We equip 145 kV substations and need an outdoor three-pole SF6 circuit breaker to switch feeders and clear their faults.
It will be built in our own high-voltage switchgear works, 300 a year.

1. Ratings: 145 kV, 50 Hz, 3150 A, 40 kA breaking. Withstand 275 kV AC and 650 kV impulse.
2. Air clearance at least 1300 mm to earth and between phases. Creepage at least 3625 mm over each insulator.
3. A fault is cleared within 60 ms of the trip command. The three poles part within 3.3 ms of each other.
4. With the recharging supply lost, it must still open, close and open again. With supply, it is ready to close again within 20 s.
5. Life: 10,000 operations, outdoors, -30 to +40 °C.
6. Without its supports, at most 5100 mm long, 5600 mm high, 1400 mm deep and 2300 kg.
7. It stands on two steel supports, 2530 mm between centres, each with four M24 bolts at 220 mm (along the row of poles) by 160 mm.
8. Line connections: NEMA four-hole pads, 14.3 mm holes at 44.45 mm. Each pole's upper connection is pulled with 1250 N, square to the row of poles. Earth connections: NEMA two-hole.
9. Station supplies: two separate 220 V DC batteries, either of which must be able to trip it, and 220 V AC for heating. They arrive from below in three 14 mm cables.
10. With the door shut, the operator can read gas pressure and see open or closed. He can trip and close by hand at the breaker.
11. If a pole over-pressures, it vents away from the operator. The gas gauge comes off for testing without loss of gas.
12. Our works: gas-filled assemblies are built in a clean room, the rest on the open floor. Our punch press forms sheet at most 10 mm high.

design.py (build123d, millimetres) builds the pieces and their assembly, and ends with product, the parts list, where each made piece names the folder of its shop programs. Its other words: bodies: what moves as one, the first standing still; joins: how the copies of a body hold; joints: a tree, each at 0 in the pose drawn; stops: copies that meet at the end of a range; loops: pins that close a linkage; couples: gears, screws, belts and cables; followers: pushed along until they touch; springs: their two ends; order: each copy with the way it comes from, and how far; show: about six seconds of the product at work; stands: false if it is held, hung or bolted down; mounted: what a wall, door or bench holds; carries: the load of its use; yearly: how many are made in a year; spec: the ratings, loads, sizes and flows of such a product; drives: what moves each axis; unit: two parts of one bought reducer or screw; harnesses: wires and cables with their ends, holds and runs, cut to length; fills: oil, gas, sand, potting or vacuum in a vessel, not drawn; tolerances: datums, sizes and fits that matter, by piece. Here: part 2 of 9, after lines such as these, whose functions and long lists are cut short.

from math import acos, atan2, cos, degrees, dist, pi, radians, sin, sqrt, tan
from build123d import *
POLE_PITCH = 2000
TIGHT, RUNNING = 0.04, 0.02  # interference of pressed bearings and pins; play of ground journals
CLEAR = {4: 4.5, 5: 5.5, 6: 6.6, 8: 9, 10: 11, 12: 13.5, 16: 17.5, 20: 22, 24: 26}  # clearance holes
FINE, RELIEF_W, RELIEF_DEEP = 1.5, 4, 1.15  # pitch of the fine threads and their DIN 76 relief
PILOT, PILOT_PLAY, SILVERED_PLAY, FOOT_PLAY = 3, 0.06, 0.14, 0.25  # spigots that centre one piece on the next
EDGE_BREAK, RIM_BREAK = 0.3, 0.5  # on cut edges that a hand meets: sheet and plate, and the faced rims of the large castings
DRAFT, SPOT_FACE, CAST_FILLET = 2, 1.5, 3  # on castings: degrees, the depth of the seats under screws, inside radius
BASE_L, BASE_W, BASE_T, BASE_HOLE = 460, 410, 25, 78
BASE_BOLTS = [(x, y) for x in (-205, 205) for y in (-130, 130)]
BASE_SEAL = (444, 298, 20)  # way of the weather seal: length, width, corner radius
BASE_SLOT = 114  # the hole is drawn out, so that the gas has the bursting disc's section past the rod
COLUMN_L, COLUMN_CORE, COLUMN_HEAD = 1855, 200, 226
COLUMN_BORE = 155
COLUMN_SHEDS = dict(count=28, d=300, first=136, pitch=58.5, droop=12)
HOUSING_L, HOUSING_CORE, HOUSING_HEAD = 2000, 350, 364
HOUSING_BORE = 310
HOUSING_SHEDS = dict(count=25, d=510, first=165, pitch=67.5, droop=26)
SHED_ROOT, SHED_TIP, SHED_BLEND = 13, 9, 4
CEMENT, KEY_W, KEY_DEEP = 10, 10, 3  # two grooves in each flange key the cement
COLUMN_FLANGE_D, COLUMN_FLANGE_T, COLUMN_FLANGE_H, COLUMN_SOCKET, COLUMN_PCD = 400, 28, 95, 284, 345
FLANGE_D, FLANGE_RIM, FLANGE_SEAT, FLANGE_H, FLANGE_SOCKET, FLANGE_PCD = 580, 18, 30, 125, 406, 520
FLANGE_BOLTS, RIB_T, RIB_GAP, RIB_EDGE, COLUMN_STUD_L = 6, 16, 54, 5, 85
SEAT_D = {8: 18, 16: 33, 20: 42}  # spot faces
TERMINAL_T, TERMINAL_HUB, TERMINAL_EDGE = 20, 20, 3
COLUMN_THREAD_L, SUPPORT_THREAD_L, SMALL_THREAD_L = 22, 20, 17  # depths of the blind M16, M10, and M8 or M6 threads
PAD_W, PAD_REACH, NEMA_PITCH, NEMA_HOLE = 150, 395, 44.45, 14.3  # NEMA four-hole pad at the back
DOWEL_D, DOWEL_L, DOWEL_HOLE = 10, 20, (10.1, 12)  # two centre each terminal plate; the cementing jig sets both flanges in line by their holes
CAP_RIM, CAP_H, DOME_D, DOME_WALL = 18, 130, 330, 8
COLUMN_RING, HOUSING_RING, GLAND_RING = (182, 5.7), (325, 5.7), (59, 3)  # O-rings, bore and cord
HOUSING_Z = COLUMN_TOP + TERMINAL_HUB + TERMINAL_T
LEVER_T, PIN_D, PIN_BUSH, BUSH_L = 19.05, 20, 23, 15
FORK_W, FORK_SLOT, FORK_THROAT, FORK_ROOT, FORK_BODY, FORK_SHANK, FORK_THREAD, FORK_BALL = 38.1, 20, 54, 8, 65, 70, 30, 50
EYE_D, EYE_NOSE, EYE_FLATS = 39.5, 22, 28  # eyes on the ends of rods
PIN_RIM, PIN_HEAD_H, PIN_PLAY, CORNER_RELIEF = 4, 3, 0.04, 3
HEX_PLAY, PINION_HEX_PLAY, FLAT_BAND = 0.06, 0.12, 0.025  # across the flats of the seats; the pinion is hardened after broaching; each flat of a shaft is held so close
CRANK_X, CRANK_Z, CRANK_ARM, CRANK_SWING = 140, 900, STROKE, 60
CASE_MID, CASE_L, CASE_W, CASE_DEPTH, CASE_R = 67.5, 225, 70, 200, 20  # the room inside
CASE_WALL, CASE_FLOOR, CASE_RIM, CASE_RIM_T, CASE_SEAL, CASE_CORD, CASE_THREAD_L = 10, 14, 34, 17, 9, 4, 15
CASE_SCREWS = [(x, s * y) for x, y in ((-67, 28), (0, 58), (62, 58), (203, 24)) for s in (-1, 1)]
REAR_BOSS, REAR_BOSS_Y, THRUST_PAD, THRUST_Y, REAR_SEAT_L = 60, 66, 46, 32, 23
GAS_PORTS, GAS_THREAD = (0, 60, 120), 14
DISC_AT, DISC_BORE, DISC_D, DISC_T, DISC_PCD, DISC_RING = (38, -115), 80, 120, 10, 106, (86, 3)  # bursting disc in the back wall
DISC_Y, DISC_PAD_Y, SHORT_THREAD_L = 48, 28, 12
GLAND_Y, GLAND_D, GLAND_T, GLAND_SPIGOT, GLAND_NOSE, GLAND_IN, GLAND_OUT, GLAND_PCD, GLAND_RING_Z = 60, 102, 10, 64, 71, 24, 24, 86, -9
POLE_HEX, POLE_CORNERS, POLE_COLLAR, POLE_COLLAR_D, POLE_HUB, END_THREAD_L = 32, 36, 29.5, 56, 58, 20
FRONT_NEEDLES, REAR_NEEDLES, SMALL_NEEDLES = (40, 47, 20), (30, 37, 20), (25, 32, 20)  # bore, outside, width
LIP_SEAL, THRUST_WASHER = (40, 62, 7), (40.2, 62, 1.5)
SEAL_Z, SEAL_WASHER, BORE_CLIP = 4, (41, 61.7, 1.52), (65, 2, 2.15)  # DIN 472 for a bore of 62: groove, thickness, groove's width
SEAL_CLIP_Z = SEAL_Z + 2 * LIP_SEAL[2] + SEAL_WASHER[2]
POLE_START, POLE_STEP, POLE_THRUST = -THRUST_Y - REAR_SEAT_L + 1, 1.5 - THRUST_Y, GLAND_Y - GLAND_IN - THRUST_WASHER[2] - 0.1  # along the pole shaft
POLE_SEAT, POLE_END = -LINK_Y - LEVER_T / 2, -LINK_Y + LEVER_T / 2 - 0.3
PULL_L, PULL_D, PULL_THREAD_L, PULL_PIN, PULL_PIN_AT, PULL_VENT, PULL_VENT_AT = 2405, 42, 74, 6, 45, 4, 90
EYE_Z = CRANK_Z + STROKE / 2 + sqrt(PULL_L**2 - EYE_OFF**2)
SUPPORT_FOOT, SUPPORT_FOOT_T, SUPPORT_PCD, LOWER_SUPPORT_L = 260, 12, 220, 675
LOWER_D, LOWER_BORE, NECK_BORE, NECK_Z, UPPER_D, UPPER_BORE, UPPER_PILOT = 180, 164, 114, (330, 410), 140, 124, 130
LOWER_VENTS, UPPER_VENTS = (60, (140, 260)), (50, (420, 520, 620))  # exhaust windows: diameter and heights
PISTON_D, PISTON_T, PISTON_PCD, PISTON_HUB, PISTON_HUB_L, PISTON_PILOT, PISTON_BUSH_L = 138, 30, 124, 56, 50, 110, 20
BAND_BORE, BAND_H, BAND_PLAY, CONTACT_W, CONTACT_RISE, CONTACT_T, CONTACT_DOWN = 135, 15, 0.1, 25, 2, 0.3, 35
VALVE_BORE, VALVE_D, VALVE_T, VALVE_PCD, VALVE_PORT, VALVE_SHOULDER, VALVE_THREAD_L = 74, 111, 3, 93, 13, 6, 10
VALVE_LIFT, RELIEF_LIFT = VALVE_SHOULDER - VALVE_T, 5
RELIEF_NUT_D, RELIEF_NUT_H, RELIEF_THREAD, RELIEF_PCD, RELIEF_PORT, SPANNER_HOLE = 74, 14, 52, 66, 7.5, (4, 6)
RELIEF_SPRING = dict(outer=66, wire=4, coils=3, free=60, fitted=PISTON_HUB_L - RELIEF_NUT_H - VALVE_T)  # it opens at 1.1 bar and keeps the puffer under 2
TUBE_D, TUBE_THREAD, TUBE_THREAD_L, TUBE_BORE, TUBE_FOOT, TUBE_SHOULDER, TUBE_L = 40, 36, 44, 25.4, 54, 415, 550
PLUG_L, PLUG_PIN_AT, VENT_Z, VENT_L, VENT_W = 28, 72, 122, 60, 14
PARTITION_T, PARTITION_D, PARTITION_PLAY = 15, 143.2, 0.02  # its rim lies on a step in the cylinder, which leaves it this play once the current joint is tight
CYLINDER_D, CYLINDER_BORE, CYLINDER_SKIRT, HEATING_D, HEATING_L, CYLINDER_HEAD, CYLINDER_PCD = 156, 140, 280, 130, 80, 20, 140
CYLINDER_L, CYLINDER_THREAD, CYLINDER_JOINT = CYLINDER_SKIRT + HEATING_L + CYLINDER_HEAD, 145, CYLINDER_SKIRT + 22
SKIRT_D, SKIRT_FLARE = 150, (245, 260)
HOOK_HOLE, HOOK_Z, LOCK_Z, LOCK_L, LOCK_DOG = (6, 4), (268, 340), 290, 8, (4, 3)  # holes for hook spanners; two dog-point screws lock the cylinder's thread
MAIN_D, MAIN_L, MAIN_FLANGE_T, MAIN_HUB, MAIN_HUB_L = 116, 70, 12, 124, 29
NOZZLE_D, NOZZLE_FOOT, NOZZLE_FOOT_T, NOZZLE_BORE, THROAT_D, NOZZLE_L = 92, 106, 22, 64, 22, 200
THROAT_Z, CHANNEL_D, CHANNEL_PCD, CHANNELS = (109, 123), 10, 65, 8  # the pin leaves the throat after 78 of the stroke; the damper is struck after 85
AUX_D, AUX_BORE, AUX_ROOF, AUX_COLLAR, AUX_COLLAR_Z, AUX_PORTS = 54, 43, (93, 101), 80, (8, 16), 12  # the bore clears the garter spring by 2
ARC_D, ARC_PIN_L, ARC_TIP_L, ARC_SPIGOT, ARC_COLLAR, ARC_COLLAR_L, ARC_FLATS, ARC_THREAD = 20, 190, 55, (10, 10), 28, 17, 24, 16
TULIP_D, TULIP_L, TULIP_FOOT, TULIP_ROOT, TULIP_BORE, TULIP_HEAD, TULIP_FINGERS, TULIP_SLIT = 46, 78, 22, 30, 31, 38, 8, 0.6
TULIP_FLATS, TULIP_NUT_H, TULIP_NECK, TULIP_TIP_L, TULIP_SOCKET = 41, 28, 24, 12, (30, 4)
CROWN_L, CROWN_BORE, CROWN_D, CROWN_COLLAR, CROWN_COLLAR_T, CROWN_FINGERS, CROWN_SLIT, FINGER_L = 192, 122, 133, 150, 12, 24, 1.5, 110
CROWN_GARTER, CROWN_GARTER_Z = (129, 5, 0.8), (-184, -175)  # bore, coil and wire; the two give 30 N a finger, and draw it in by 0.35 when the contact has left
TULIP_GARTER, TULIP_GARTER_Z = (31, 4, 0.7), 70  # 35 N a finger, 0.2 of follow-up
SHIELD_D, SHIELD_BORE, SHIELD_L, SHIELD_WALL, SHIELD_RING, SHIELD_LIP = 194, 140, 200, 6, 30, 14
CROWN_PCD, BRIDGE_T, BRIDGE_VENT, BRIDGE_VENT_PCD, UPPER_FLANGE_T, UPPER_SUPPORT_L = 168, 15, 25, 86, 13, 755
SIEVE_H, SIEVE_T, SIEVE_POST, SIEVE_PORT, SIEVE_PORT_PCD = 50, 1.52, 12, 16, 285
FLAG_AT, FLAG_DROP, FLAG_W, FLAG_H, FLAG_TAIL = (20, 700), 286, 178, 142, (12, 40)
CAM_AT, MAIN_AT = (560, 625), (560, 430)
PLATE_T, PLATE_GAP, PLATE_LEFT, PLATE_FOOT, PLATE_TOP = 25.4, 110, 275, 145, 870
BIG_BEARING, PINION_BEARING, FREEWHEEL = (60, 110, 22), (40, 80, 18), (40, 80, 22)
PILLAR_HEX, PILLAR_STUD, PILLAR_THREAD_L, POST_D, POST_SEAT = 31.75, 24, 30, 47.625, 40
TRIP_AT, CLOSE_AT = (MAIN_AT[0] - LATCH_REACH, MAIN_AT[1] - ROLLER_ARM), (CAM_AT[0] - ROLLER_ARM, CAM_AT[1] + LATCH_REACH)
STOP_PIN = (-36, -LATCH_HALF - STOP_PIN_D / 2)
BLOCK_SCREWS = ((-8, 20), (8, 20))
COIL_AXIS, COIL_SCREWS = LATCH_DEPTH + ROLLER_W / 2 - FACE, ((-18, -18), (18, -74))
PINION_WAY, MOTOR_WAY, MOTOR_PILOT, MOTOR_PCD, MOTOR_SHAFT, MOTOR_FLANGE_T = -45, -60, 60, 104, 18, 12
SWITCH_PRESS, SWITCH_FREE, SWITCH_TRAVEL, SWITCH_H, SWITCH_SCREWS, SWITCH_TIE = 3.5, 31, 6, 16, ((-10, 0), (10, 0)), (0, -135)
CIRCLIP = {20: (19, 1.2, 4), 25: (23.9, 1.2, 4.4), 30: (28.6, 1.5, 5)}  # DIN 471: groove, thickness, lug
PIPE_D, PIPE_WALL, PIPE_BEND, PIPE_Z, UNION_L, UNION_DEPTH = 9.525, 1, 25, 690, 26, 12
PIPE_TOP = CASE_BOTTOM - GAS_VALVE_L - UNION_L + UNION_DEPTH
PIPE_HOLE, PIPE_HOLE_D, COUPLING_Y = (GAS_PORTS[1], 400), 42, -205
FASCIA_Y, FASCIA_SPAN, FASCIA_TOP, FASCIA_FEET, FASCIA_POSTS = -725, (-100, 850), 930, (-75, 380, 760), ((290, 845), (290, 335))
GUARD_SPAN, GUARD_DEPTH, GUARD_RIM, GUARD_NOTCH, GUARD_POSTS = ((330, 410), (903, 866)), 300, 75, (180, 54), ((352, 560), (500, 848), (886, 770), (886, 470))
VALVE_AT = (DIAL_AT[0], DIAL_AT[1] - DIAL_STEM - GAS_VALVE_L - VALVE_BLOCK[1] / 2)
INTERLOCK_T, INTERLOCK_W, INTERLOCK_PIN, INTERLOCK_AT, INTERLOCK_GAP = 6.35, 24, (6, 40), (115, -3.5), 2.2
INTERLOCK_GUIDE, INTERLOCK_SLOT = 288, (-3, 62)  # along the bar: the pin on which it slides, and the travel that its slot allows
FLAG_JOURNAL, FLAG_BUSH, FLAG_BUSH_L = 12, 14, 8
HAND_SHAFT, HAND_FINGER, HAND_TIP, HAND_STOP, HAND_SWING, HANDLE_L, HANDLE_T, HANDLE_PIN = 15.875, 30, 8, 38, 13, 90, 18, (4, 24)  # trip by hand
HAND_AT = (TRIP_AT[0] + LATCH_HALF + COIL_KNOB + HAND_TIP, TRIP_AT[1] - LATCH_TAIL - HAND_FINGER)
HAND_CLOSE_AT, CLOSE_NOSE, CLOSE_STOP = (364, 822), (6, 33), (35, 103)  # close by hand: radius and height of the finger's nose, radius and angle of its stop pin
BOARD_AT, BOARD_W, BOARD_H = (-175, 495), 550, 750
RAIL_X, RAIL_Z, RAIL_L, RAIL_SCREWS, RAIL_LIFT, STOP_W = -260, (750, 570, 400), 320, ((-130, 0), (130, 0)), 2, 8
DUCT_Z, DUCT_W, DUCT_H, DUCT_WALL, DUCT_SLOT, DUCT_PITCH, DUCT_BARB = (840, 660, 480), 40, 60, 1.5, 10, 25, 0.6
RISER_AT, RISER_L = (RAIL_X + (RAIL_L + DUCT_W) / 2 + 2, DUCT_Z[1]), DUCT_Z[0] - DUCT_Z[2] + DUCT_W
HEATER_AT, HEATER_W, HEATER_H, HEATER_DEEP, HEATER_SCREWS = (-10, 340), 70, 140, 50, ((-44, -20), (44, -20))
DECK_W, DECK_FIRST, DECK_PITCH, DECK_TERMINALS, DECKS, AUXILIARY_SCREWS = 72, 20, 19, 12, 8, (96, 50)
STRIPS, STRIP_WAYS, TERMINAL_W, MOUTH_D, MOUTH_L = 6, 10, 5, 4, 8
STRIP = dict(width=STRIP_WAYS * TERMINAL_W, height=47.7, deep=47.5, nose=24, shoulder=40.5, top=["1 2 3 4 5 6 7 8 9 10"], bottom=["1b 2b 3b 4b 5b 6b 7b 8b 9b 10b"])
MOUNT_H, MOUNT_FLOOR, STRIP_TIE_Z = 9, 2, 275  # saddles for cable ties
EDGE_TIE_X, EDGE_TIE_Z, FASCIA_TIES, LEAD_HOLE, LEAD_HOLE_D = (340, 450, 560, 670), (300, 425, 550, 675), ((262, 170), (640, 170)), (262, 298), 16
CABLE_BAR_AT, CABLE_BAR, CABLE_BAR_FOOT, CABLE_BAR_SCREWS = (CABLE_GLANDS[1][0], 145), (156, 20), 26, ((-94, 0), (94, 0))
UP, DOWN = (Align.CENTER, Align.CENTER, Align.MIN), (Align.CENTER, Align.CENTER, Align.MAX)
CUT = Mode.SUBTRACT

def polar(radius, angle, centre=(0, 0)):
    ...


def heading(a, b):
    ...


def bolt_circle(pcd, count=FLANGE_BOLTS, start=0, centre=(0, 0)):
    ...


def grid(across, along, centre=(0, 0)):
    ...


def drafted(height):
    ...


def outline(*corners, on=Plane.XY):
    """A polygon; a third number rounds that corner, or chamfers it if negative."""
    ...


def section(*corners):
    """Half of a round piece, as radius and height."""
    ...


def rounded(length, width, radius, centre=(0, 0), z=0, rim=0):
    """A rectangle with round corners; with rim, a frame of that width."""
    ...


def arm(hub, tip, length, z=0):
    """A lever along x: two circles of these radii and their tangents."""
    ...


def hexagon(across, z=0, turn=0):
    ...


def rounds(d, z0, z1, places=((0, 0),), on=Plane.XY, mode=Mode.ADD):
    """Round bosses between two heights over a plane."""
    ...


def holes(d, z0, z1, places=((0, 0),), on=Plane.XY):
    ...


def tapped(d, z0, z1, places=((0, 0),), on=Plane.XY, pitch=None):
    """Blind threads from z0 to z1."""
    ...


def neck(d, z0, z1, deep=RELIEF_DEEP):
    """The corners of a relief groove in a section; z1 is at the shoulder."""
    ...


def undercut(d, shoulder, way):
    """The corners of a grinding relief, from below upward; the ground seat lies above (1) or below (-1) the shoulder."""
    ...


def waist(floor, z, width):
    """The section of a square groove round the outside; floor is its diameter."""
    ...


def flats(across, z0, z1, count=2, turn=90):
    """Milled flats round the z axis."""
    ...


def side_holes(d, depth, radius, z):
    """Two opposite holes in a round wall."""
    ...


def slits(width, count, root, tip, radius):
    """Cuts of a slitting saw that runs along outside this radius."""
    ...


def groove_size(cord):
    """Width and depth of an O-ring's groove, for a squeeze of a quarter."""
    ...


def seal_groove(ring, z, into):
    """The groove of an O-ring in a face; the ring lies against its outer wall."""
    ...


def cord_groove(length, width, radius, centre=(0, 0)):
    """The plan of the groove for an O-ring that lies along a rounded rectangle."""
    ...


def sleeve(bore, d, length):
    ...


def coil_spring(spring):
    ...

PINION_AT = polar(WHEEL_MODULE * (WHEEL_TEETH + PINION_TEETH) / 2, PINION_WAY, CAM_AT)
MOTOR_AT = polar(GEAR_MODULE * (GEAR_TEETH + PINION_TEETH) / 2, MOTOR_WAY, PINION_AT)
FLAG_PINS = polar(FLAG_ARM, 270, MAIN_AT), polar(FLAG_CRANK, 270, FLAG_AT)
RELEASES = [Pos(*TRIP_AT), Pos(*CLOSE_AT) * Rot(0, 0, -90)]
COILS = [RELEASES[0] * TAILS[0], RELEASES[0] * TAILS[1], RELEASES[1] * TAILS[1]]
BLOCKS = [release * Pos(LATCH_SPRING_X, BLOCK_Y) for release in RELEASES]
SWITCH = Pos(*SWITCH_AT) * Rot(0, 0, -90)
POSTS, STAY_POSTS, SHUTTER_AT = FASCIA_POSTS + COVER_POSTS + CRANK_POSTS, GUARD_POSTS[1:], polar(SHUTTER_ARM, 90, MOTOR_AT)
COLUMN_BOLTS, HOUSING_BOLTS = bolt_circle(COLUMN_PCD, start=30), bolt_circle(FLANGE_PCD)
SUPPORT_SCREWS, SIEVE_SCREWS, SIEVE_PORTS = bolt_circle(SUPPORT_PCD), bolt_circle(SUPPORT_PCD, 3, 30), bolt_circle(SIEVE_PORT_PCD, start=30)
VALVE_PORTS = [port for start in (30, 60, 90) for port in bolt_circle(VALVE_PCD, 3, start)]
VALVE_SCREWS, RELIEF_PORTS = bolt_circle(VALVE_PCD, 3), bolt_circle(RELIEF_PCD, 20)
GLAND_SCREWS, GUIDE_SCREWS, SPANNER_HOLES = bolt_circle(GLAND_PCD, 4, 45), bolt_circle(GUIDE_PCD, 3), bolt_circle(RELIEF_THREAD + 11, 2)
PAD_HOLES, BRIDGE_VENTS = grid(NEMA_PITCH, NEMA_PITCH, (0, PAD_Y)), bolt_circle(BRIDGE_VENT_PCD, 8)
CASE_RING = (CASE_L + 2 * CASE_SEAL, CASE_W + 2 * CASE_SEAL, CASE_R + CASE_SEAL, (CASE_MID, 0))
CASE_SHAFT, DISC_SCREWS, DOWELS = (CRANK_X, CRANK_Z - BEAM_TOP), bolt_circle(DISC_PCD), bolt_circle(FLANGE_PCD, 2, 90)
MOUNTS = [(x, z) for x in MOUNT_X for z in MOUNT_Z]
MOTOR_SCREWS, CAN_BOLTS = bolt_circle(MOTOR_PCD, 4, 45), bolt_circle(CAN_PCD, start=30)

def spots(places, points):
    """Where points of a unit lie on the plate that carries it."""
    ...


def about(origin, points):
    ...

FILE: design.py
# Holes of the drive plates, about the cam shaft: diameter and places
SHAFTS, PINION = about(CAM_AT, [CAM_AT, MAIN_AT]), about(CAM_AT, [PINION_AT])
PLATE_BORES = [(BIG_BEARING[1] - 12, SHAFTS), (PINION_BEARING[1] - 10, PINION), (POST_SEAT, about(CAM_AT, [TRIP_AT, CLOSE_AT]))]
FRONT_BORES = [(42, about(CAM_AT, MOUNTS[2:])), (MOTOR_PILOT, about(CAM_AT, [MOTOR_AT])), (FLAG_JOURNAL, about(CAM_AT, [HAND_AT, HAND_CLOSE_AT]))]  # a socket reaches the mounting bolts through the first
FRONT_THREADS = [(8, about(CAM_AT, [*spots([Pos(*MOTOR_AT)], MOTOR_SCREWS), *POSTS, *GUARD_POSTS])),
                 (6, about(CAM_AT, spots(COILS, COIL_SCREWS) + spots(BLOCKS, BLOCK_SCREWS))), (4, about(CAM_AT, spots([SWITCH], [*SWITCH_SCREWS, SWITCH_TIE])))]
THREAD_DEPTHS = {4: 12, 6: SMALL_THREAD_L, 8: 19}
INTERLOCK_PINS = FLAG_PINS[1], *spots(RELEASES[1:], [INTERLOCK_AT])
INTERLOCK_REST = polar(INTERLOCK_GUIDE, heading(*INTERLOCK_PINS), FLAG_PINS[1])
STOP_PINS = about(CAM_AT, [*spots(RELEASES, [STOP_PIN]), polar(HAND_STOP, 0, HAND_AT), INTERLOCK_REST, polar(*CLOSE_STOP, HAND_CLOSE_AT)])
EDGE_TIES = about(CAM_AT, [(PLATE_LEFT, z) for z in EDGE_TIE_Z]), about(CAM_AT, [(x, PLATE_FOOT) for x in EDGE_TIE_X])
# On the control plate
DUCTS = [*[Pos(RAIL_X, z) for z in DUCT_Z], Pos(*RISER_AT) * Rot(0, 0, 90)]
STRIP_TIES = [(RAIL_X + (k - (STRIPS - 1) / 2) * STRIP["width"], STRIP_TIE_Z) for k in range(STRIPS)]
CUT_OUT_TIE = (STRIP_TIES[-1][0] + 35, STRIP_TIE_Z)
BOARD_THREADS = about(BOARD_AT, spots([Pos(RAIL_X, z) for z in RAIL_Z] + DUCTS, RAIL_SCREWS) + spots([Pos(*HEATER_AT)], HEATER_SCREWS) + grid(*AUXILIARY_SCREWS, FLAG_AT) + STRIP_TIES + [CUT_OUT_TIE])
CABLE_BAR_THREADS = about(BOARD_AT, spots([Pos(*CABLE_BAR_AT)], CABLE_BAR_SCREWS))
# Corners of the gas pipes
POLE_PIPE = [(x, 0, z) for x, way in ((0, 1), (POLE_PITCH - GAS_PORTS[2], -1)) for z in (0, PIPE_Z - PIPE_TOP)[::way]]
BEAM_PIPE = [(0, 0, 0), *[(0, y, PIPE_HOLE[1] - PIPE_TOP) for y in (0, COUPLING_Y + 8)]]
MONITOR_PIPE = [(0, 0, 0), (0, -120, 0), *[(x, y, z) for x, z in about(PIPE_HOLE, [VALVE_AT]) for y in (-120, FASCIA_Y + UNION_L - UNION_DEPTH - COUPLING_Y + 8)]]


# ---- Pole: porcelains, flanges, terminals
def porcelain(length, core, bore, head, head_l, sheds):
    side = [(head / 2, 0), (head / 2, head_l + 5), (core / 2, head_l + 25)]
    wall, tip, nose = core / 2, sheds["d"] / 2, SHED_TIP / 2
    for k in range(sheds["count"]):
        z = sheds["first"] + k * sheds["pitch"]
        root = z + sheds["droop"]
        side += [(wall, root - SHED_BLEND), (wall + SHED_BLEND, root), *[polar(nose, angle, (tip - nose, z + nose)) for angle in (-80, 0, 65)],
                 (wall + SHED_BLEND, root + SHED_ROOT), (wall, root + SHED_ROOT + SHED_BLEND)]
    side += [(core / 2, length - head_l - 10), (head / 2, length - head_l), (head / 2, length)]
    with BuildPart() as part:
        revolve(section((bore / 2, 0), *side, (bore / 2, length)), Axis.Z)
    return part.part


def make_support_column():
    return porcelain(COLUMN_L, COLUMN_CORE, COLUMN_BORE, COLUMN_HEAD, COLUMN_FLANGE_H, COLUMN_SHEDS)


def make_interrupter_housing():
    return porcelain(HOUSING_L, HOUSING_CORE, HOUSING_BORE, HOUSING_HEAD, FLANGE_H, HOUSING_SHEDS)


def socket_wall(head, height):
    """The bore of a flange, from the top down, with the grooves that key the cement; the porcelain's head is gravelled."""
    bore = head / 2 + CEMENT
    grooves = [corner for z in (round(0.7 * height), round(0.3 * height)) for corner in
               ((bore, z + KEY_W), (bore + KEY_DEEP, z + KEY_W / 2), (bore + KEY_DEEP, z - KEY_W / 2), (bore, z - KEY_W))]
    return [(bore, height), *grooves, (bore, 0)]


def cement(head, height):
    with BuildPart() as part:
        revolve(section((head / 2, 0), (head / 2, height), *socket_wall(head, height)), Axis.Z)
    return part.part


def make_column_cement():
    return cement(COLUMN_HEAD, COLUMN_FLANGE_H)


def make_housing_cement():
    return cement(HOUSING_HEAD, FLANGE_H)


def column_flange_casting():
    socket, rim, top = COLUMN_SOCKET / 2, COLUMN_FLANGE_D / 2, COLUMN_FLANGE_T + SPOT_FACE
    with BuildPart() as part:
        revolve(section((rim, 0), (rim - drafted(top), top, 5), (socket + 8, top, 6), (socket, COLUMN_FLANGE_H, 10),
                        *socket_wall(COLUMN_HEAD, COLUMN_FLANGE_H)), Axis.Z)
    return part.part


def make_column_flange():
    with BuildPart() as part:
        add(column_flange_casting())
        holes(SEAT_D[16], COLUMN_FLANGE_T, COLUMN_FLANGE_H, COLUMN_BOLTS)
        holes(CLEAR[16], 0, COLUMN_FLANGE_T, COLUMN_BOLTS)
    return part.part


def housing_flange_casting():
    socket, rim, top = FLANGE_SOCKET / 2, FLANGE_D / 2, FLANGE_H - 8
    half, floor = RIB_GAP / 2 + RIB_T, FLANGE_SEAT + SPOT_FACE
    with BuildPart() as lug:
        revolve(Rot(0, 0, -15) * section((socket - 7, 5), (rim - 7, 5), (rim - 8, floor + 3, 10), (socket - 7, top)), Axis.Z, 30)
        extrude(outline((-half, 0), (half, 0), (half - drafted(FLANGE_H), FLANGE_H), (drafted(FLANGE_H) - half, FLANGE_H), on=Plane.YZ), rim, mode=Mode.INTERSECT)
        fillet([e for e in lug.edges() if e.center().X > socket and e.center().Z > 6 and abs(e.center().Y) > 1], RIB_EDGE)
    with BuildPart() as pocket:  # the bolt's pocket parts the lug into two ribs
        extrude(rounded(2 * (rim - socket - RIB_T), RIB_GAP, RIB_GAP / 2 - 3, (rim, 0), floor), FLANGE_H, taper=-DRAFT)
        fillet(pocket.edges().group_by(Axis.Z)[0], CAST_FILLET)
    with BuildPart() as part:
        revolve(section((rim, 0), (rim - drafted(FLANGE_RIM), FLANGE_RIM, 4), (socket + 4, floor, 14), (socket, FLANGE_H, 5),
                        *socket_wall(HOUSING_HEAD, FLANGE_H)), Axis.Z)
        with PolarLocations(0, FLANGE_BOLTS):
            add(lug.part)
        fillet(part.edges(Select.NEW), CAST_FILLET)
        with PolarLocations(0, FLANGE_BOLTS):
            add(pocket.part, mode=CUT)
    return part.part


def rim_break():
    """The corner that is turned off where the joint face meets the cast rim."""
    return [(FLANGE_D / 2 - RIM_BREAK - 1, -1), (FLANGE_D / 2 + 1, -1), (FLANGE_D / 2 + 1, RIM_BREAK + 1)]


def make_housing_flange():
    with BuildPart() as part:
        add(housing_flange_casting())
        revolve(section(*rim_break()), Axis.Z, mode=CUT)
        holes(SEAT_D[20], FLANGE_SEAT, FLANGE_H, HOUSING_BOLTS)
        holes(CLEAR[20], 0, FLANGE_SEAT, HOUSING_BOLTS)
        holes(DOWEL_HOLE[0], 0, DOWEL_HOLE[1], DOWELS)
    return part.part


def terminal_plan(grown=0):
    half, reach = PAD_W / 2 + grown, PAD_REACH + grown
    with BuildSketch() as sketch:
        Circle(FLANGE_D / 2 + grown)
        add(rounded(2 * half, reach, 15 + grown, (0, reach / 2)))
        fillet([v for v in sketch.vertices() if abs(abs(v.X) - half) < 0.01 and v.Y < FLANGE_D / 2], 15 - grown)
    return sketch.sketch


def terminal_plate(way):
    """The face on the porcelain lies on z = 0; the contact's support is centred in its recess."""
    with BuildPart() as part:
        extrude(terminal_plan(), way * TERMINAL_T)
        fillet(part.faces().filter_by(Axis.Z).edges(), TERMINAL_EDGE)
        revolve(seal_groove(HOUSING_RING, 0, way), Axis.Z, mode=CUT)
        holes(SUPPORT_FOOT, 0, way * PILOT)
        holes(DOWEL_D, 0, way * DOWEL_L / 2, DOWELS)
        holes(CLEAR[20], 0, way * TERMINAL_T, HOUSING_BOLTS)
        holes(NEMA_HOLE, 0, way * TERMINAL_T, PAD_HOLES)  # NEMA CC 1 four-hole pad
    return part.part


def make_lower_terminal():
    foot = -TERMINAL_T - TERMINAL_HUB
    with BuildPart() as part:
        add(terminal_plate(-1))
        rounds(COLUMN_FLANGE_D, -TERMINAL_T, foot)
        holes(COLUMN_BORE, 0, foot)
        revolve(seal_groove(COLUMN_RING, foot, 1), Axis.Z, mode=CUT)
        tapped(16, foot, foot + COLUMN_THREAD_L, COLUMN_BOLTS)
        tapped(10, -PILOT, -PILOT - SUPPORT_THREAD_L, SUPPORT_SCREWS)
    return part.part


def make_upper_terminal():
    with BuildPart() as part:
        add(terminal_plate(1))
        revolve(seal_groove(HOUSING_RING, TERMINAL_T, -1), Axis.Z, mode=CUT)
        holes(10, 0, TERMINAL_T, SUPPORT_SCREWS)
        holes(6, 0, TERMINAL_T, SIEVE_SCREWS)
        holes(SIEVE_PORT, 0, TERMINAL_T, SIEVE_PORTS)  # gas reaches the sieve
    return part.part


def cap_casting():
    rim, dome, top = FLANGE_D / 2, DOME_D / 2, CAP_RIM + SPOT_FACE
    room = dome - DOME_WALL
    with BuildPart() as part:
        with BuildSketch(Plane.XZ):
            with BuildLine():
                Polyline((room, 30), (room + drafted(30), 0), (rim, 0))
                FilletPolyline((rim, 0), (rim - drafted(top), top), (dome + 50, top), radius=6)
                Line((dome + 50, top), (dome, 32))
                TangentArc((0, CAP_H), (dome, 32), tangent=(1, 0))
                Line((0, CAP_H), (0, CAP_H - DOME_WALL))
                TangentArc((0, CAP_H - DOME_WALL), (room, 30), tangent=(1, 0))
            make_face()
        revolve(axis=Axis.Z)
    return part.part


def make_cap():
    with BuildPart() as part:
        add(cap_casting())
        revolve(section(*rim_break()), Axis.Z, mode=CUT)
        holes(SEAT_D[20], CAP_RIM, CAP_H, HOUSING_BOLTS)
        holes(CLEAR[20], 0, CAP_RIM, HOUSING_BOLTS)
    return part.part


def make_sieve_plate():
    with BuildPart() as part:
        rounds(SUPPORT_PCD + 20, 0, SIEVE_T)
        holes(CLEAR[6], 0, SIEVE_T, SIEVE_SCREWS)
        holes(20, 0, SIEVE_T, [(0, 0), *bolt_circle(80), *bolt_circle(160, 12)])
    return part.part


def base_slot():
    with BuildSketch() as sketch:
        with Locations(((BASE_SLOT - BASE_HOLE) / 2, 0)):
            SlotOverall(BASE_SLOT, BASE_HOLE)
    return sketch.sketch


def make_base_plate():
    with BuildPart() as part:
        extrude(rounded(BASE_L, BASE_W, 12), BASE_T)
        extrude(base_slot(), BASE_T, mode=CUT)
        revolve(seal_groove(COLUMN_RING, BASE_T, -1), Axis.Z, mode=CUT)
        extrude(cord_groove(*BASE_SEAL), groove_size(CASE_CORD)[1], mode=CUT)
        holes(16, 0, BASE_T, COLUMN_BOLTS)
        holes(CLEAR[16], 0, BASE_T, BASE_BOLTS)
        tapped(8, 0, CASE_THREAD_L, CASE_SCREWS)
    return part.part


# ---- Pole: crank housing and pull rod
def case_plan(grown, z=0):
    """The casting parts on y = 0; its ends have draft from there."""
    reach, half, radius = CASE_L / 2 + grown, CASE_W / 2 + grown, CASE_R + grown
    corner = reach - drafted(half)
    return outline(*about((-CASE_MID, 0), [(reach, 0), (corner, half, radius), (-corner, half, radius), (-reach, 0), (-corner, -half, radius), (corner, -half, radius)]),
                   on=Plane.XY.offset(z))


def boss(d, height, at, on):
    """A drafted boss from the parting; d is the size of its face."""
    with Locations(on.location * Pos(*at) * (Rot() if height > 0 else Rot(180, 0, 0))):
        Cone(d / 2 + drafted(abs(height)), d / 2, abs(height), align=UP)


def crank_room():
    with BuildPart() as pad:  # for the inner lever's hub, and for the bursting disc's screws
        boss(THRUST_PAD, CASE_W / 2 - THRUST_Y, CASE_SHAFT, Plane.XZ.offset(-CASE_W / 2))
        boss(DISC_D - 2, DISC_Y - DISC_PAD_Y, DISC_AT, Plane.XZ.offset(-DISC_Y))
    with BuildPart() as part:
        extrude(case_plan(0), -CASE_DEPTH)
        fillet(part.edges().group_by(Axis.Z)[0], 5)
        add(pad.part, mode=CUT)
        fillet(part.edges(Select.NEW), 2)
    return part.part


def crank_housing_outside():
    half, edge = CASE_W / 2 + CASE_RIM, -CASE_RIM_T - SPOT_FACE
    with BuildPart() as rim:
        extrude(case_plan(CASE_RIM), 2 * edge)
        extrude(outline((-half, 0), (-half, edge), (0, edge - drafted(half)), (half, edge), (half, 0), on=Plane.YZ), CASE_L, both=True, mode=Mode.INTERSECT)
    with BuildPart() as bosses:
        boss(GLAND_D, GLAND_Y, CASE_SHAFT, Plane.XZ)
        boss(REAR_BOSS, -REAR_BOSS_Y, CASE_SHAFT, Plane.XZ)
        boss(GLAND_D + 2 * drafted(GLAND_Y - CASE_W / 2), -CASE_W / 2, CASE_SHAFT, Plane.XZ)
    with BuildPart() as part:
        extrude(case_plan(CASE_WALL), -CASE_DEPTH - CASE_FLOOR)
        chamfer(part.edges().group_by(Axis.Z)[0], 6)
        add(rim.part)
        fillet(part.edges(Select.NEW).filter_by_position(Axis.Z, 2 * edge, -1), CAST_FILLET)
        add(bosses.part)
        fillet(part.edges(Select.NEW), CAST_FILLET)
        boss(DISC_D, CASE_W / 2 - DISC_Y, DISC_AT, Plane.XZ.offset(-CASE_W / 2))
        fillet(part.edges(Select.NEW), 2)
    return part.part


def make_crank_housing():
    gland_screws = [(CASE_SHAFT[0] + x, CASE_SHAFT[1] + z) for x, z in GLAND_SCREWS]
    with BuildPart() as part:
        add(crank_housing_outside())
        add(crank_room(), mode=CUT)
        extrude(cord_groove(*CASE_RING), -groove_size(CASE_CORD)[1], mode=CUT)
        holes(SEAT_D[8], -CASE_RIM_T, -2 * CASE_RIM_T, CASE_SCREWS)
        holes(CLEAR[8], 0, -CASE_RIM_T, CASE_SCREWS)
        with Locations(Plane.XZ.offset(GLAND_Y).location * Pos(*CASE_SHAFT)):  # the chamfer leads the O-ring in
            CounterSinkHole(GLAND_SPIGOT / 2, GLAND_SPIGOT / 2 + 1, GLAND_Y, 60)
        holes(REAR_NEEDLES[1] - TIGHT, 0, -THRUST_Y - REAR_SEAT_L, [CASE_SHAFT], Plane.XZ)
        tapped(8, GLAND_Y, GLAND_Y - SMALL_THREAD_L, gland_screws, Plane.XZ)
        holes(DISC_BORE, 0, -DISC_Y, [DISC_AT], Plane.XZ)
        tapped(6, -DISC_Y, SHORT_THREAD_L - DISC_Y, spots([Pos(*DISC_AT)], DISC_SCREWS), Plane.XZ)
        holes(GAS_THREAD, -CASE_DEPTH, -CASE_DEPTH - CASE_FLOOR, [(x, 0) for x in GAS_PORTS])
    return part.part


def make_seal_gland():
    """A washer and a circlip back the lip seals against the gas."""
    spigot, cup = (GLAND_SPIGOT - PILOT_PLAY) / 2, FRONT_NEEDLES[2] + 0.5 - GLAND_IN
    seat, free, (width, depth) = (FRONT_NEEDLES[1] - TIGHT) / 2, FRONT_NEEDLES[0] / 2 + 0.5, groove_size(GLAND_RING[1])
    with BuildPart() as part:
        revolve(section((seat, -GLAND_IN, -0.5), (spigot, -GLAND_IN, -1), (spigot, 0), (GLAND_D / 2, 0, -0.5), (GLAND_D / 2, GLAND_T, -0.5), (GLAND_NOSE / 2, GLAND_T),
                        (GLAND_NOSE / 2, GLAND_OUT, -0.5), (LIP_SEAL[1] / 2, GLAND_OUT, -0.7), (LIP_SEAL[1] / 2, SEAL_Z), (free, SEAL_Z), (free, cup), (seat, cup)), Axis.Z)
        revolve(waist(GLAND_SPIGOT - 2 * depth, GLAND_RING_Z, width), Axis.Z, mode=CUT)
        holes(BORE_CLIP[0], SEAL_CLIP_Z, SEAL_CLIP_Z + BORE_CLIP[2])
        holes(CLEAR[8], 0, GLAND_T, GLAND_SCREWS)
    return part.part


def make_seal_washer():
    return sleeve(*SEAL_WASHER)


def make_pole_shaft():
    """Gas pressure holds its collar against the thrust washer; a cone leads the lip seals onto the journal."""
    rear, front, corners = REAR_NEEDLES[0] / 2, FRONT_NEEDLES[0] / 2, POLE_CORNERS / 2
    with BuildPart() as part:
        revolve(section((0, POLE_START), (rear, POLE_START, -1.5), *neck(2 * rear, POLE_STEP - 2, POLE_STEP, 0.3), (corners, POLE_STEP, -1.5),
                        (corners, POLE_COLLAR), (POLE_COLLAR_D / 2, POLE_COLLAR, -0.5), (POLE_COLLAR_D / 2, POLE_THRUST, -0.5),
                        *neck(2 * front, POLE_THRUST + 2, POLE_THRUST, 0.3)[::-1], (front, POLE_SEAT - 2.4), (front - 1.2, POLE_SEAT),
                        (corners, POLE_SEAT), (corners, POLE_END, -1.5), (0, POLE_END)), Axis.Z)
        flats(POLE_HEX - HEX_PLAY, POLE_STEP, POLE_COLLAR, 6)
        flats(POLE_HEX - HEX_PLAY, POLE_SEAT, POLE_END, 6)
        tapped(12, POLE_END, POLE_END - END_THREAD_L)
    return part.part


def inner_lever_casting(stock=0):
    with BuildPart() as part:
        extrude(arm(POLE_HUB / 2 - 4, 22, CRANK_ARM), LEVER_T / 2, both=True)
        rounds(POLE_HUB, 0.2 - THRUST_Y - stock, POLE_COLLAR + stock)
        fillet([e for e in part.edges(Select.NEW) if e.center().X > 0 and abs(e.center().Z) < LEVER_T], 3)
    return part.part

def make_inner_lever():
    with BuildPart() as part:
        add(inner_lever_casting())
        extrude(hexagon(POLE_HEX), CASE_W, both=True, mode=CUT)
        holes(PIN_BUSH, -LEVER_T, LEVER_T, [(CRANK_ARM, 0)])
    return part.part


def fork_shank(length=FORK_SHANK):
    end = FORK_BODY + length
    return [*neck(FORK_THREAD, FORK_BODY + RELIEF_W, FORK_BODY)[::-1], (FORK_THREAD / 2, end, -1.2), (0, end)]


def fork_mouth():
    """The shank lies along z, the pin along y."""
    extrude(Plane.YZ * rounded(FORK_SLOT, 2 * FORK_THROAT, FORK_ROOT), FORK_BALL, both=True, mode=CUT)
    holes(PIN_D, -FORK_W, FORK_W, on=Plane.XZ)


def make_pull_rod_fork():
    """Its round body shields the end of the insulating rod."""
    ball = FORK_BALL / 2
    with BuildPart() as part:
        revolve(section((0, -EYE_NOSE), (ball, -EYE_NOSE, 16), (ball, FORK_BODY, 4), *fork_shank()), Axis.Z)
        flats(FORK_W, -EYE_NOSE, EYE_NOSE)
        fork_mouth()
        holes(PULL_PIN, -FORK_W, FORK_W, [(0, FORK_BODY + PULL_PIN_AT)], Plane.XZ)
    return part.part


def make_pull_rod():
    """Boron-free glass, impregnated under vacuum; resin seals its bore and cuts. The forks are screwed in with epoxy, and pinned."""
    length = PULL_L - 2 * FORK_BODY
    with BuildPart() as part:
        rounds(PULL_D, 0, length)
        holes(FORK_THREAD - FINE, 0, length)
        holes(FORK_THREAD, 0, PULL_THREAD_L)
        holes(FORK_THREAD, length - PULL_THREAD_L, length)
        for d, z in ((PULL_PIN, PULL_PIN_AT), (PULL_VENT, PULL_VENT_AT)):  # the bore is evacuated and filled with the pole
            holes(d, -PULL_D, PULL_D, [(0, z), (0, length - z)], Plane.XZ)
    return part.part


def clip_groove(d, z):
    """DIN 471 groove."""
    floor, width, _ = CIRCLIP[d]
    return waist(floor, z + (width + 0.1) / 2, width + 0.1)


def clevis_pin(d, grip, play):
    shank, head, high = d - play, d / 2 + PIN_RIM, PIN_HEAD_H
    with BuildPart() as part:
        revolve(section((0, -high), (head, -high, -0.5), (head, 0), *undercut(shank, 0, 1), (shank / 2, grip + 4, -1), (0, grip + 4)), Axis.Z)
        revolve(clip_groove(d, grip), Axis.Z, mode=CUT)
    return part.part


def make_clevis_pin():
    return clevis_pin(PIN_D, FORK_W, PIN_PLAY)


# ---- Pole: interrupter
def lower_support_room():
    """The cored inside, from the foot up."""
    return [(LOWER_BORE / 2, -PILOT), (LOWER_BORE / 2, NECK_Z[0], 40), (NECK_BORE / 2, NECK_Z[1], 40), (NECK_BORE / 2, LOWER_SUPPORT_L - 45),
            (PISTON_PILOT / 2, LOWER_SUPPORT_L - 35)]


def make_lower_support():
    top, neck_r, foot = LOWER_SUPPORT_L + PILOT, PISTON_D / 2, (SUPPORT_FOOT - FOOT_PLAY) / 2
    with BuildPart() as part:
        revolve(section((foot, -PILOT, -0.5), (foot, SUPPORT_FOOT_T, -2), (LOWER_D / 2, SUPPORT_FOOT_T, 6), (LOWER_D / 2, NECK_Z[0], 40), (neck_r, NECK_Z[1], 40),
                        (neck_r, top, -0.5), (PISTON_PILOT / 2, top, -0.5), *lower_support_room()[::-1]), Axis.Z)
        revolve(waist(CYLINDER_BORE - 2 * CONTACT_RISE, LOWER_SUPPORT_L - CONTACT_DOWN, CONTACT_W + 0.2), Axis.Z, mode=CUT)
        holes(LOWER_VENTS[0], -LOWER_D, LOWER_D, [(0, round(EYE_Z) - HOUSING_Z)], Plane.XZ)  # the rod's pin goes in here
        holes(LOWER_VENTS[0], -LOWER_D, LOWER_D, [(0, z) for z in LOWER_VENTS[1]], Plane.XZ)
        holes(CLEAR[10], -PILOT, SUPPORT_FOOT_T, SUPPORT_SCREWS)
        tapped(6, top, top - SMALL_THREAD_L, bolt_circle(PISTON_PCD))
    return part.part


def make_piston():
    band, pilot, end = BAND_BORE / 2, (PISTON_PILOT - PILOT_PLAY) / 2, -PISTON_HUB_L
    seat, free, shoulder = TUBE_D / 2 + 2, TUBE_D / 2 + 1, end + RELIEF_NUT_H
    with BuildPart() as part:
        revolve(section((seat, end, -0.5), (RELIEF_THREAD / 2, end, -1), *neck(RELIEF_THREAD, shoulder - RELIEF_W, shoulder), (PISTON_HUB / 2, shoulder), (PISTON_HUB / 2, 0),
                        (pilot, 0, -0.5), (pilot, PILOT), (band, PILOT, -0.5), (band, PILOT + BAND_H), (PISTON_D / 2, PILOT + BAND_H), (PISTON_D / 2, PISTON_T, -1.5),
                        (seat, PISTON_T, -0.5), (seat, PISTON_T - PISTON_BUSH_L), (free, PISTON_T - PISTON_BUSH_L), (free, end + PISTON_BUSH_L), (seat, end + PISTON_BUSH_L)), Axis.Z)
        holes(VALVE_PORT, 0, PISTON_T, VALVE_PORTS)
        holes(RELIEF_PORT, 0, PISTON_T, RELIEF_PORTS)
        tapped(4, PISTON_T, PISTON_T - VALVE_THREAD_L, VALVE_SCREWS)
        holes(CLEAR[6], 0, PISTON_T, bolt_circle(PISTON_PCD))
    return part.part


def make_piston_band():
    inside, outside = (BAND_BORE + BAND_PLAY) / 2, (CYLINDER_BORE - BAND_PLAY) / 2
    with BuildPart() as part:
        revolve(section((inside, 0), (outside, 0), (outside, BAND_H, -0.8), (inside, BAND_H, -0.5)), Axis.Z)
    return part.part


def make_valve_plate():
    with BuildPart() as part:
        rounds(VALVE_D, 0, VALVE_T)
        holes(VALVE_BORE, 0, VALVE_T)
        holes(5.4, 0, VALVE_T, VALVE_SCREWS)
    return part.part


def make_relief_plate():
    return sleeve(PISTON_HUB + 0.6, VALVE_PCD - VALVE_PORT - 3, VALVE_T)


def make_relief_spring():
    return coil_spring(RELIEF_SPRING)


def make_relief_nut():
    """It is drawn up against the shoulder of the piston's hub; its rim stops the relief plate."""
    top, room = PISTON_HUB_L - VALVE_T - RELIEF_LIFT, RELIEF_SPRING["outer"] / 2 + 1
    with BuildPart() as part:
        revolve(section((RELIEF_THREAD / 2, 0), (RELIEF_NUT_D / 2, 0, -1), (RELIEF_NUT_D / 2, top, -0.5), (room, top, -0.5), (room, RELIEF_NUT_H),
                        (RELIEF_THREAD / 2, RELIEF_NUT_H)), Axis.Z)
        holes(SPANNER_HOLE[0], 0, SPANNER_HOLE[1], SPANNER_HOLES)
    return part.part


def rod_eye():
    flats(LEVER_T, -EYE_NOSE, EYE_FLATS)
    holes(PIN_BUSH, -EYE_D, EYE_D, on=Plane.XZ)


def make_tube_eye():
    """It is screwed into the actuating tube and pinned; its cone turns the exhaust out through the side vents."""
    end, nose, foot = TUBE_FOOT + PLUG_L, TUBE_BORE / 2 - 0.2, VENT_Z - VENT_L / 2
    with BuildPart() as part:
        revolve(section((0, -EYE_NOSE), (EYE_D / 2, -EYE_NOSE, 8), (EYE_D / 2, TUBE_FOOT, -0.5), *neck(FORK_THREAD, TUBE_FOOT + RELIEF_W, TUBE_FOOT)[::-1],
                        (FORK_THREAD / 2, end, -1.2), (nose, end), (nose, foot), (1.5, foot + 20), (0, foot + 20)), Axis.Z)
        rod_eye()
        holes(PULL_PIN, -EYE_D, EYE_D, [(0, PLUG_PIN_AT)], Plane.XZ)
    return part.part


def make_actuating_tube():
    outside, start, socket = (TUBE_D - PIN_PLAY) / 2, TUBE_L - TUBE_THREAD_L, TUBE_FOOT + PLUG_L
    with BuildPart() as part:
        revolve(section((FORK_THREAD / 2, TUBE_FOOT), (outside, TUBE_FOOT, -1), (outside, TUBE_SHOULDER), (TUBE_THREAD / 2, TUBE_SHOULDER),
                        (TUBE_THREAD / 2, start - RELIEF_W), *neck(TUBE_THREAD, start, start - RELIEF_W)[::-1], (TUBE_THREAD / 2, TUBE_L, -1.2), (TUBE_BORE / 2, TUBE_L),
                        (TUBE_BORE / 2, socket + RELIEF_W), *neck(FORK_THREAD, socket, socket + RELIEF_W, -0.25)[::-1]), Axis.Z)
        with BuildSketch(Plane.YZ):  # the side vents blow against the support's wall, a quarter turn from its holes
            with Locations((0, VENT_Z)):
                SlotOverall(VENT_L, VENT_W, rotation=90)
        extrude(amount=TUBE_D, both=True, mode=CUT)
        holes(PULL_PIN, -TUBE_D, TUBE_D, [(0, PLUG_PIN_AT)], Plane.XZ)
    return part.part


def make_partition():
    """The floor of the heating chamber, borne at its hub by the tube and at its rim by the cylinder."""
    bore, rim = TUBE_THREAD / 2 + 0.05, PARTITION_D / 2
    with BuildPart() as part:
        revolve(section((bore, 0, -0.2), (rim, 0, -0.2), (rim, PARTITION_T, -1), (bore, PARTITION_T, -0.4)), Axis.Z)
        holes(VALVE_PORT, 0, PARTITION_T, VALVE_PORTS)
        holes(4, 0, PARTITION_T, VALVE_SCREWS)
    return part.part


def make_puffer_cylinder():
    """The current passes through its silvered end face, which the thread draws against the heating chamber."""
    bore, outside, seat, step = CYLINDER_BORE / 2, CYLINDER_D / 2, (CYLINDER_THREAD - FINE) / 2, CYLINDER_SKIRT - PARTITION_T - PARTITION_PLAY
    with BuildPart() as part:
        revolve(section((bore + 2, 0), (SKIRT_D / 2, 0, 2.5), (SKIRT_D / 2, SKIRT_FLARE[0]), (outside, SKIRT_FLARE[1]), (outside, CYLINDER_JOINT), (CYLINDER_THREAD / 2, CYLINDER_JOINT),
                        *neck(CYLINDER_THREAD, CYLINDER_SKIRT, CYLINDER_SKIRT - RELIEF_W, -0.25), (seat, CYLINDER_SKIRT - RELIEF_W), (seat, step), (bore, step), (bore, 6)), Axis.Z)
        side_holes(*HOOK_HOLE, outside, HOOK_Z[0])
        side_holes(6, outside - bore, outside, LOCK_Z)
    return part.part


def make_heating_chamber():
    """It clamps the partition on the tube's shoulder; the arc heats the gas in it through the channels."""
    room, outside, roof = HEATING_D / 2, CYLINDER_D / 2, CYLINDER_L - CYLINDER_HEAD
    seat, pilot = CYLINDER_L - PILOT, (NOZZLE_FOOT - PILOT_PLAY) / 2
    with BuildPart() as part:
        revolve(section((room, CYLINDER_SKIRT), (CYLINDER_THREAD / 2, CYLINDER_SKIRT, -1), *neck(CYLINDER_THREAD, CYLINDER_JOINT - RELIEF_W, CYLINDER_JOINT), (outside, CYLINDER_JOINT),
                        (outside, seat, -0.5), (pilot, seat), (pilot, CYLINDER_L, -0.5), (TUBE_THREAD / 2, CYLINDER_L), (TUBE_THREAD / 2, roof), (room, roof, 6)), Axis.Z)
        holes(CHANNEL_D, roof, CYLINDER_L, bolt_circle(CHANNEL_PCD, CHANNELS))
        side_holes(*HOOK_HOLE, outside, HOOK_Z[1])
        side_holes(LOCK_DOG[0] + 0.2, LOCK_DOG[1] + 0.5, CYLINDER_THREAD / 2, LOCK_Z)  # spotted through the tightened cylinder
        tapped(6, seat, seat - SMALL_THREAD_L, bolt_circle(CYLINDER_PCD))
    return part.part


def make_main_contact():
    """Its flange clamps the foot of the main nozzle."""
    bore, foot = NOZZLE_D / 2, NOZZLE_FOOT / 2
    with BuildPart() as part:
        revolve(section((foot, -PILOT, -0.5), (CYLINDER_D / 2, -PILOT, -0.5), (CYLINDER_D / 2, MAIN_FLANGE_T, -1), (MAIN_HUB / 2, MAIN_FLANGE_T, 1), (MAIN_HUB / 2, MAIN_HUB_L, 3),
                        (MAIN_D / 2, MAIN_HUB_L + 4, 3), (MAIN_D / 2, MAIN_L, 6), (bore, MAIN_L, -1), (bore, NOZZLE_FOOT_T, -0.5), (foot, NOZZLE_FOOT_T)), Axis.Z)
        holes(CLEAR[6], -PILOT, MAIN_FLANGE_T, bolt_circle(CYLINDER_PCD))
    return part.part


def make_tulip():
    """Its hexagon locks the heating chamber on the tube; a garter spring presses its fingers on the arcing pin. It is cut from aged bar, and slit with its tips on."""
    bore, head, socket, floor = TULIP_BORE / 2, TULIP_HEAD / 2, TULIP_SOCKET[0] / 2, TULIP_L - TULIP_SOCKET[1]
    with BuildPart() as part:
        revolve(section((TUBE_THREAD / 2, 0), (TULIP_D / 2, 0, -1), (TULIP_D / 2, TULIP_NUT_H, -1), (head, TULIP_NUT_H, 1), (head, TULIP_L),
                        (socket, TULIP_L), (socket, floor), (TULIP_NECK / 2, floor), (TULIP_NECK / 2, floor - 7), (bore, floor - 12), (bore, TULIP_FOOT + RELIEF_W),
                        *neck(TUBE_THREAD, TULIP_FOOT, TULIP_FOOT + RELIEF_W, -0.25)[::-1]), Axis.Z)
        revolve(waist(TULIP_GARTER[0], TULIP_GARTER_Z, TULIP_GARTER[1]), Axis.Z, mode=CUT)
        flats(TULIP_FLATS, 0, TULIP_NUT_H, 6)
        slits(TULIP_SLIT, TULIP_FINGERS, TULIP_ROOT, TULIP_L, head)
    return part.part


def make_tulip_tip():
    """Tungsten-copper, electron-beam welded on the end of one finger, which is z = 0."""
    grip, head, spigot, foot, share = ARC_D / 2 - 0.02, TULIP_HEAD / 2, TULIP_SOCKET[0] / 2 - 0.05, -TULIP_SOCKET[1], 360 / TULIP_FINGERS
    with BuildPart() as part:
        revolve(section((TULIP_NECK / 2, foot), (spigot, foot, -0.5), (spigot, 0), (head, 0), (head, TULIP_TIP_L, 4), (grip, TULIP_TIP_L, 4), (grip, 0, 4)), Axis.Z, share)
        with Locations(Rot(), Rot(0, 0, share)):
            Box(2 * TULIP_HEAD, TULIP_SLIT, 2 * TULIP_HEAD, mode=CUT)
    return part.part


def make_auxiliary_nozzle():
    """The main nozzle clamps it by its collar."""
    foot, bore, outside, collar, throat = TULIP_D / 2 + 0.25, AUX_BORE / 2, AUX_D / 2, AUX_COLLAR / 2 - 0.1, THROAT_D / 2 + 0.5
    (low, high), (roof, top) = AUX_COLLAR_Z, AUX_ROOF
    with BuildPart() as part:
        revolve(section((foot, 0), (outside, 0, -0.5), (outside, low), (collar, low, -0.5), (collar, high, -0.5), (outside, high), (outside, top, 10),
                        (throat, top, 2), (throat, roof), (bore, roof, 4), (bore, TULIP_NUT_H + 4), (foot, TULIP_NUT_H + 1)), Axis.Z)
        holes(CHANNEL_D, low, high, bolt_circle(CHANNEL_PCD, AUX_PORTS))
    return part.part


def make_main_nozzle():
    bore, outside, foot, throat = NOZZLE_BORE / 2, NOZZLE_D / 2 - 0.1, NOZZLE_FOOT / 2 - 0.1, THROAT_D / 2
    seat, step = AUX_COLLAR / 2, AUX_COLLAR_Z[1]
    with BuildPart() as part:
        revolve(section((seat, 0, -0.5), (foot, 0, -0.5), (foot, NOZZLE_FOOT_T, -0.5), (outside, NOZZLE_FOOT_T), (outside, 120), (40, NOZZLE_L, 3),
                        (32, NOZZLE_L), (throat, THROAT_Z[1], 10), (throat, THROAT_Z[0], 3), (bore, THROAT_Z[0] - 2, 12), (bore, step + 20), (seat - 2, step), (seat, step)), Axis.Z)
    return part.part


def make_finger_crown():
    """It hangs from z = 0; two garter springs press the beads of its fingers on the main contact."""
    bead, tip, bore, wall = MAIN_D / 2 - 0.02, -CROWN_L, CROWN_BORE / 2, CROWN_D / 2
    collar = (CROWN_COLLAR - PILOT_PLAY) / 2
    with BuildPart() as part:
        revolve(section((bore, 0, -0.5), (collar, 0, -0.5), (collar, -CROWN_COLLAR_T, -0.5), (wall, -CROWN_COLLAR_T, 2), (wall, tip, 3),
                        (bead, tip, 5), (bead, tip + 12, 5), (bore, tip + 20)), Axis.Z)
        for z in CROWN_GARTER_Z:
            revolve(waist(CROWN_GARTER[0], z, CROWN_GARTER[1]), Axis.Z, mode=CUT)
        slits(CROWN_SLIT, CROWN_FINGERS, tip + FINGER_L, tip, wall)
    return part.part


def shield_room():
    """The cored room round the fingers, from the lip up."""
    room = SHIELD_D / 2 - SHIELD_WALL
    return [(room, SHIELD_LIP - SHIELD_L, 10), (room, -SHIELD_RING, 6)]


def make_contact_shield():
    """It stands 0.5 off the bridge, so that its screws press the crown's collar on the bridge."""
    bore, outside, seat = SHIELD_BORE / 2, SHIELD_D / 2, CROWN_COLLAR / 2
    with BuildPart() as part:
        revolve(section((seat, -0.5, -0.5), (outside, -0.5, -0.5), (outside, -SHIELD_L, 16), (bore, -SHIELD_L, 8), (bore, SHIELD_LIP - SHIELD_L),
                        *shield_room(), (bore, -SHIELD_RING), (bore, -CROWN_COLLAR_T), (seat, -CROWN_COLLAR_T)), Axis.Z)
        tapped(8, -0.5, -0.5 - SMALL_THREAD_L, bolt_circle(CROWN_PCD))
    return part.part


def make_contact_bridge():
    lower, upper, top = (CROWN_BORE - SILVERED_PLAY) / 2, (UPPER_PILOT - SILVERED_PLAY) / 2, BRIDGE_T + PILOT
    with BuildPart() as part:
        revolve(section((0, -PILOT), (lower, -PILOT, -0.5), (lower, 0), (SHIELD_D / 2, 0, -0.5), (SHIELD_D / 2, BRIDGE_T, -0.5), (upper, BRIDGE_T), (upper, top, -0.5), (0, top)), Axis.Z)
        holes(ARC_THREAD + 0.1, -PILOT, top)
        holes(BRIDGE_VENT, -PILOT, top, BRIDGE_VENTS)  # exhaust
        holes(CLEAR[8], 0, BRIDGE_T, bolt_circle(CROWN_PCD))
    return part.part
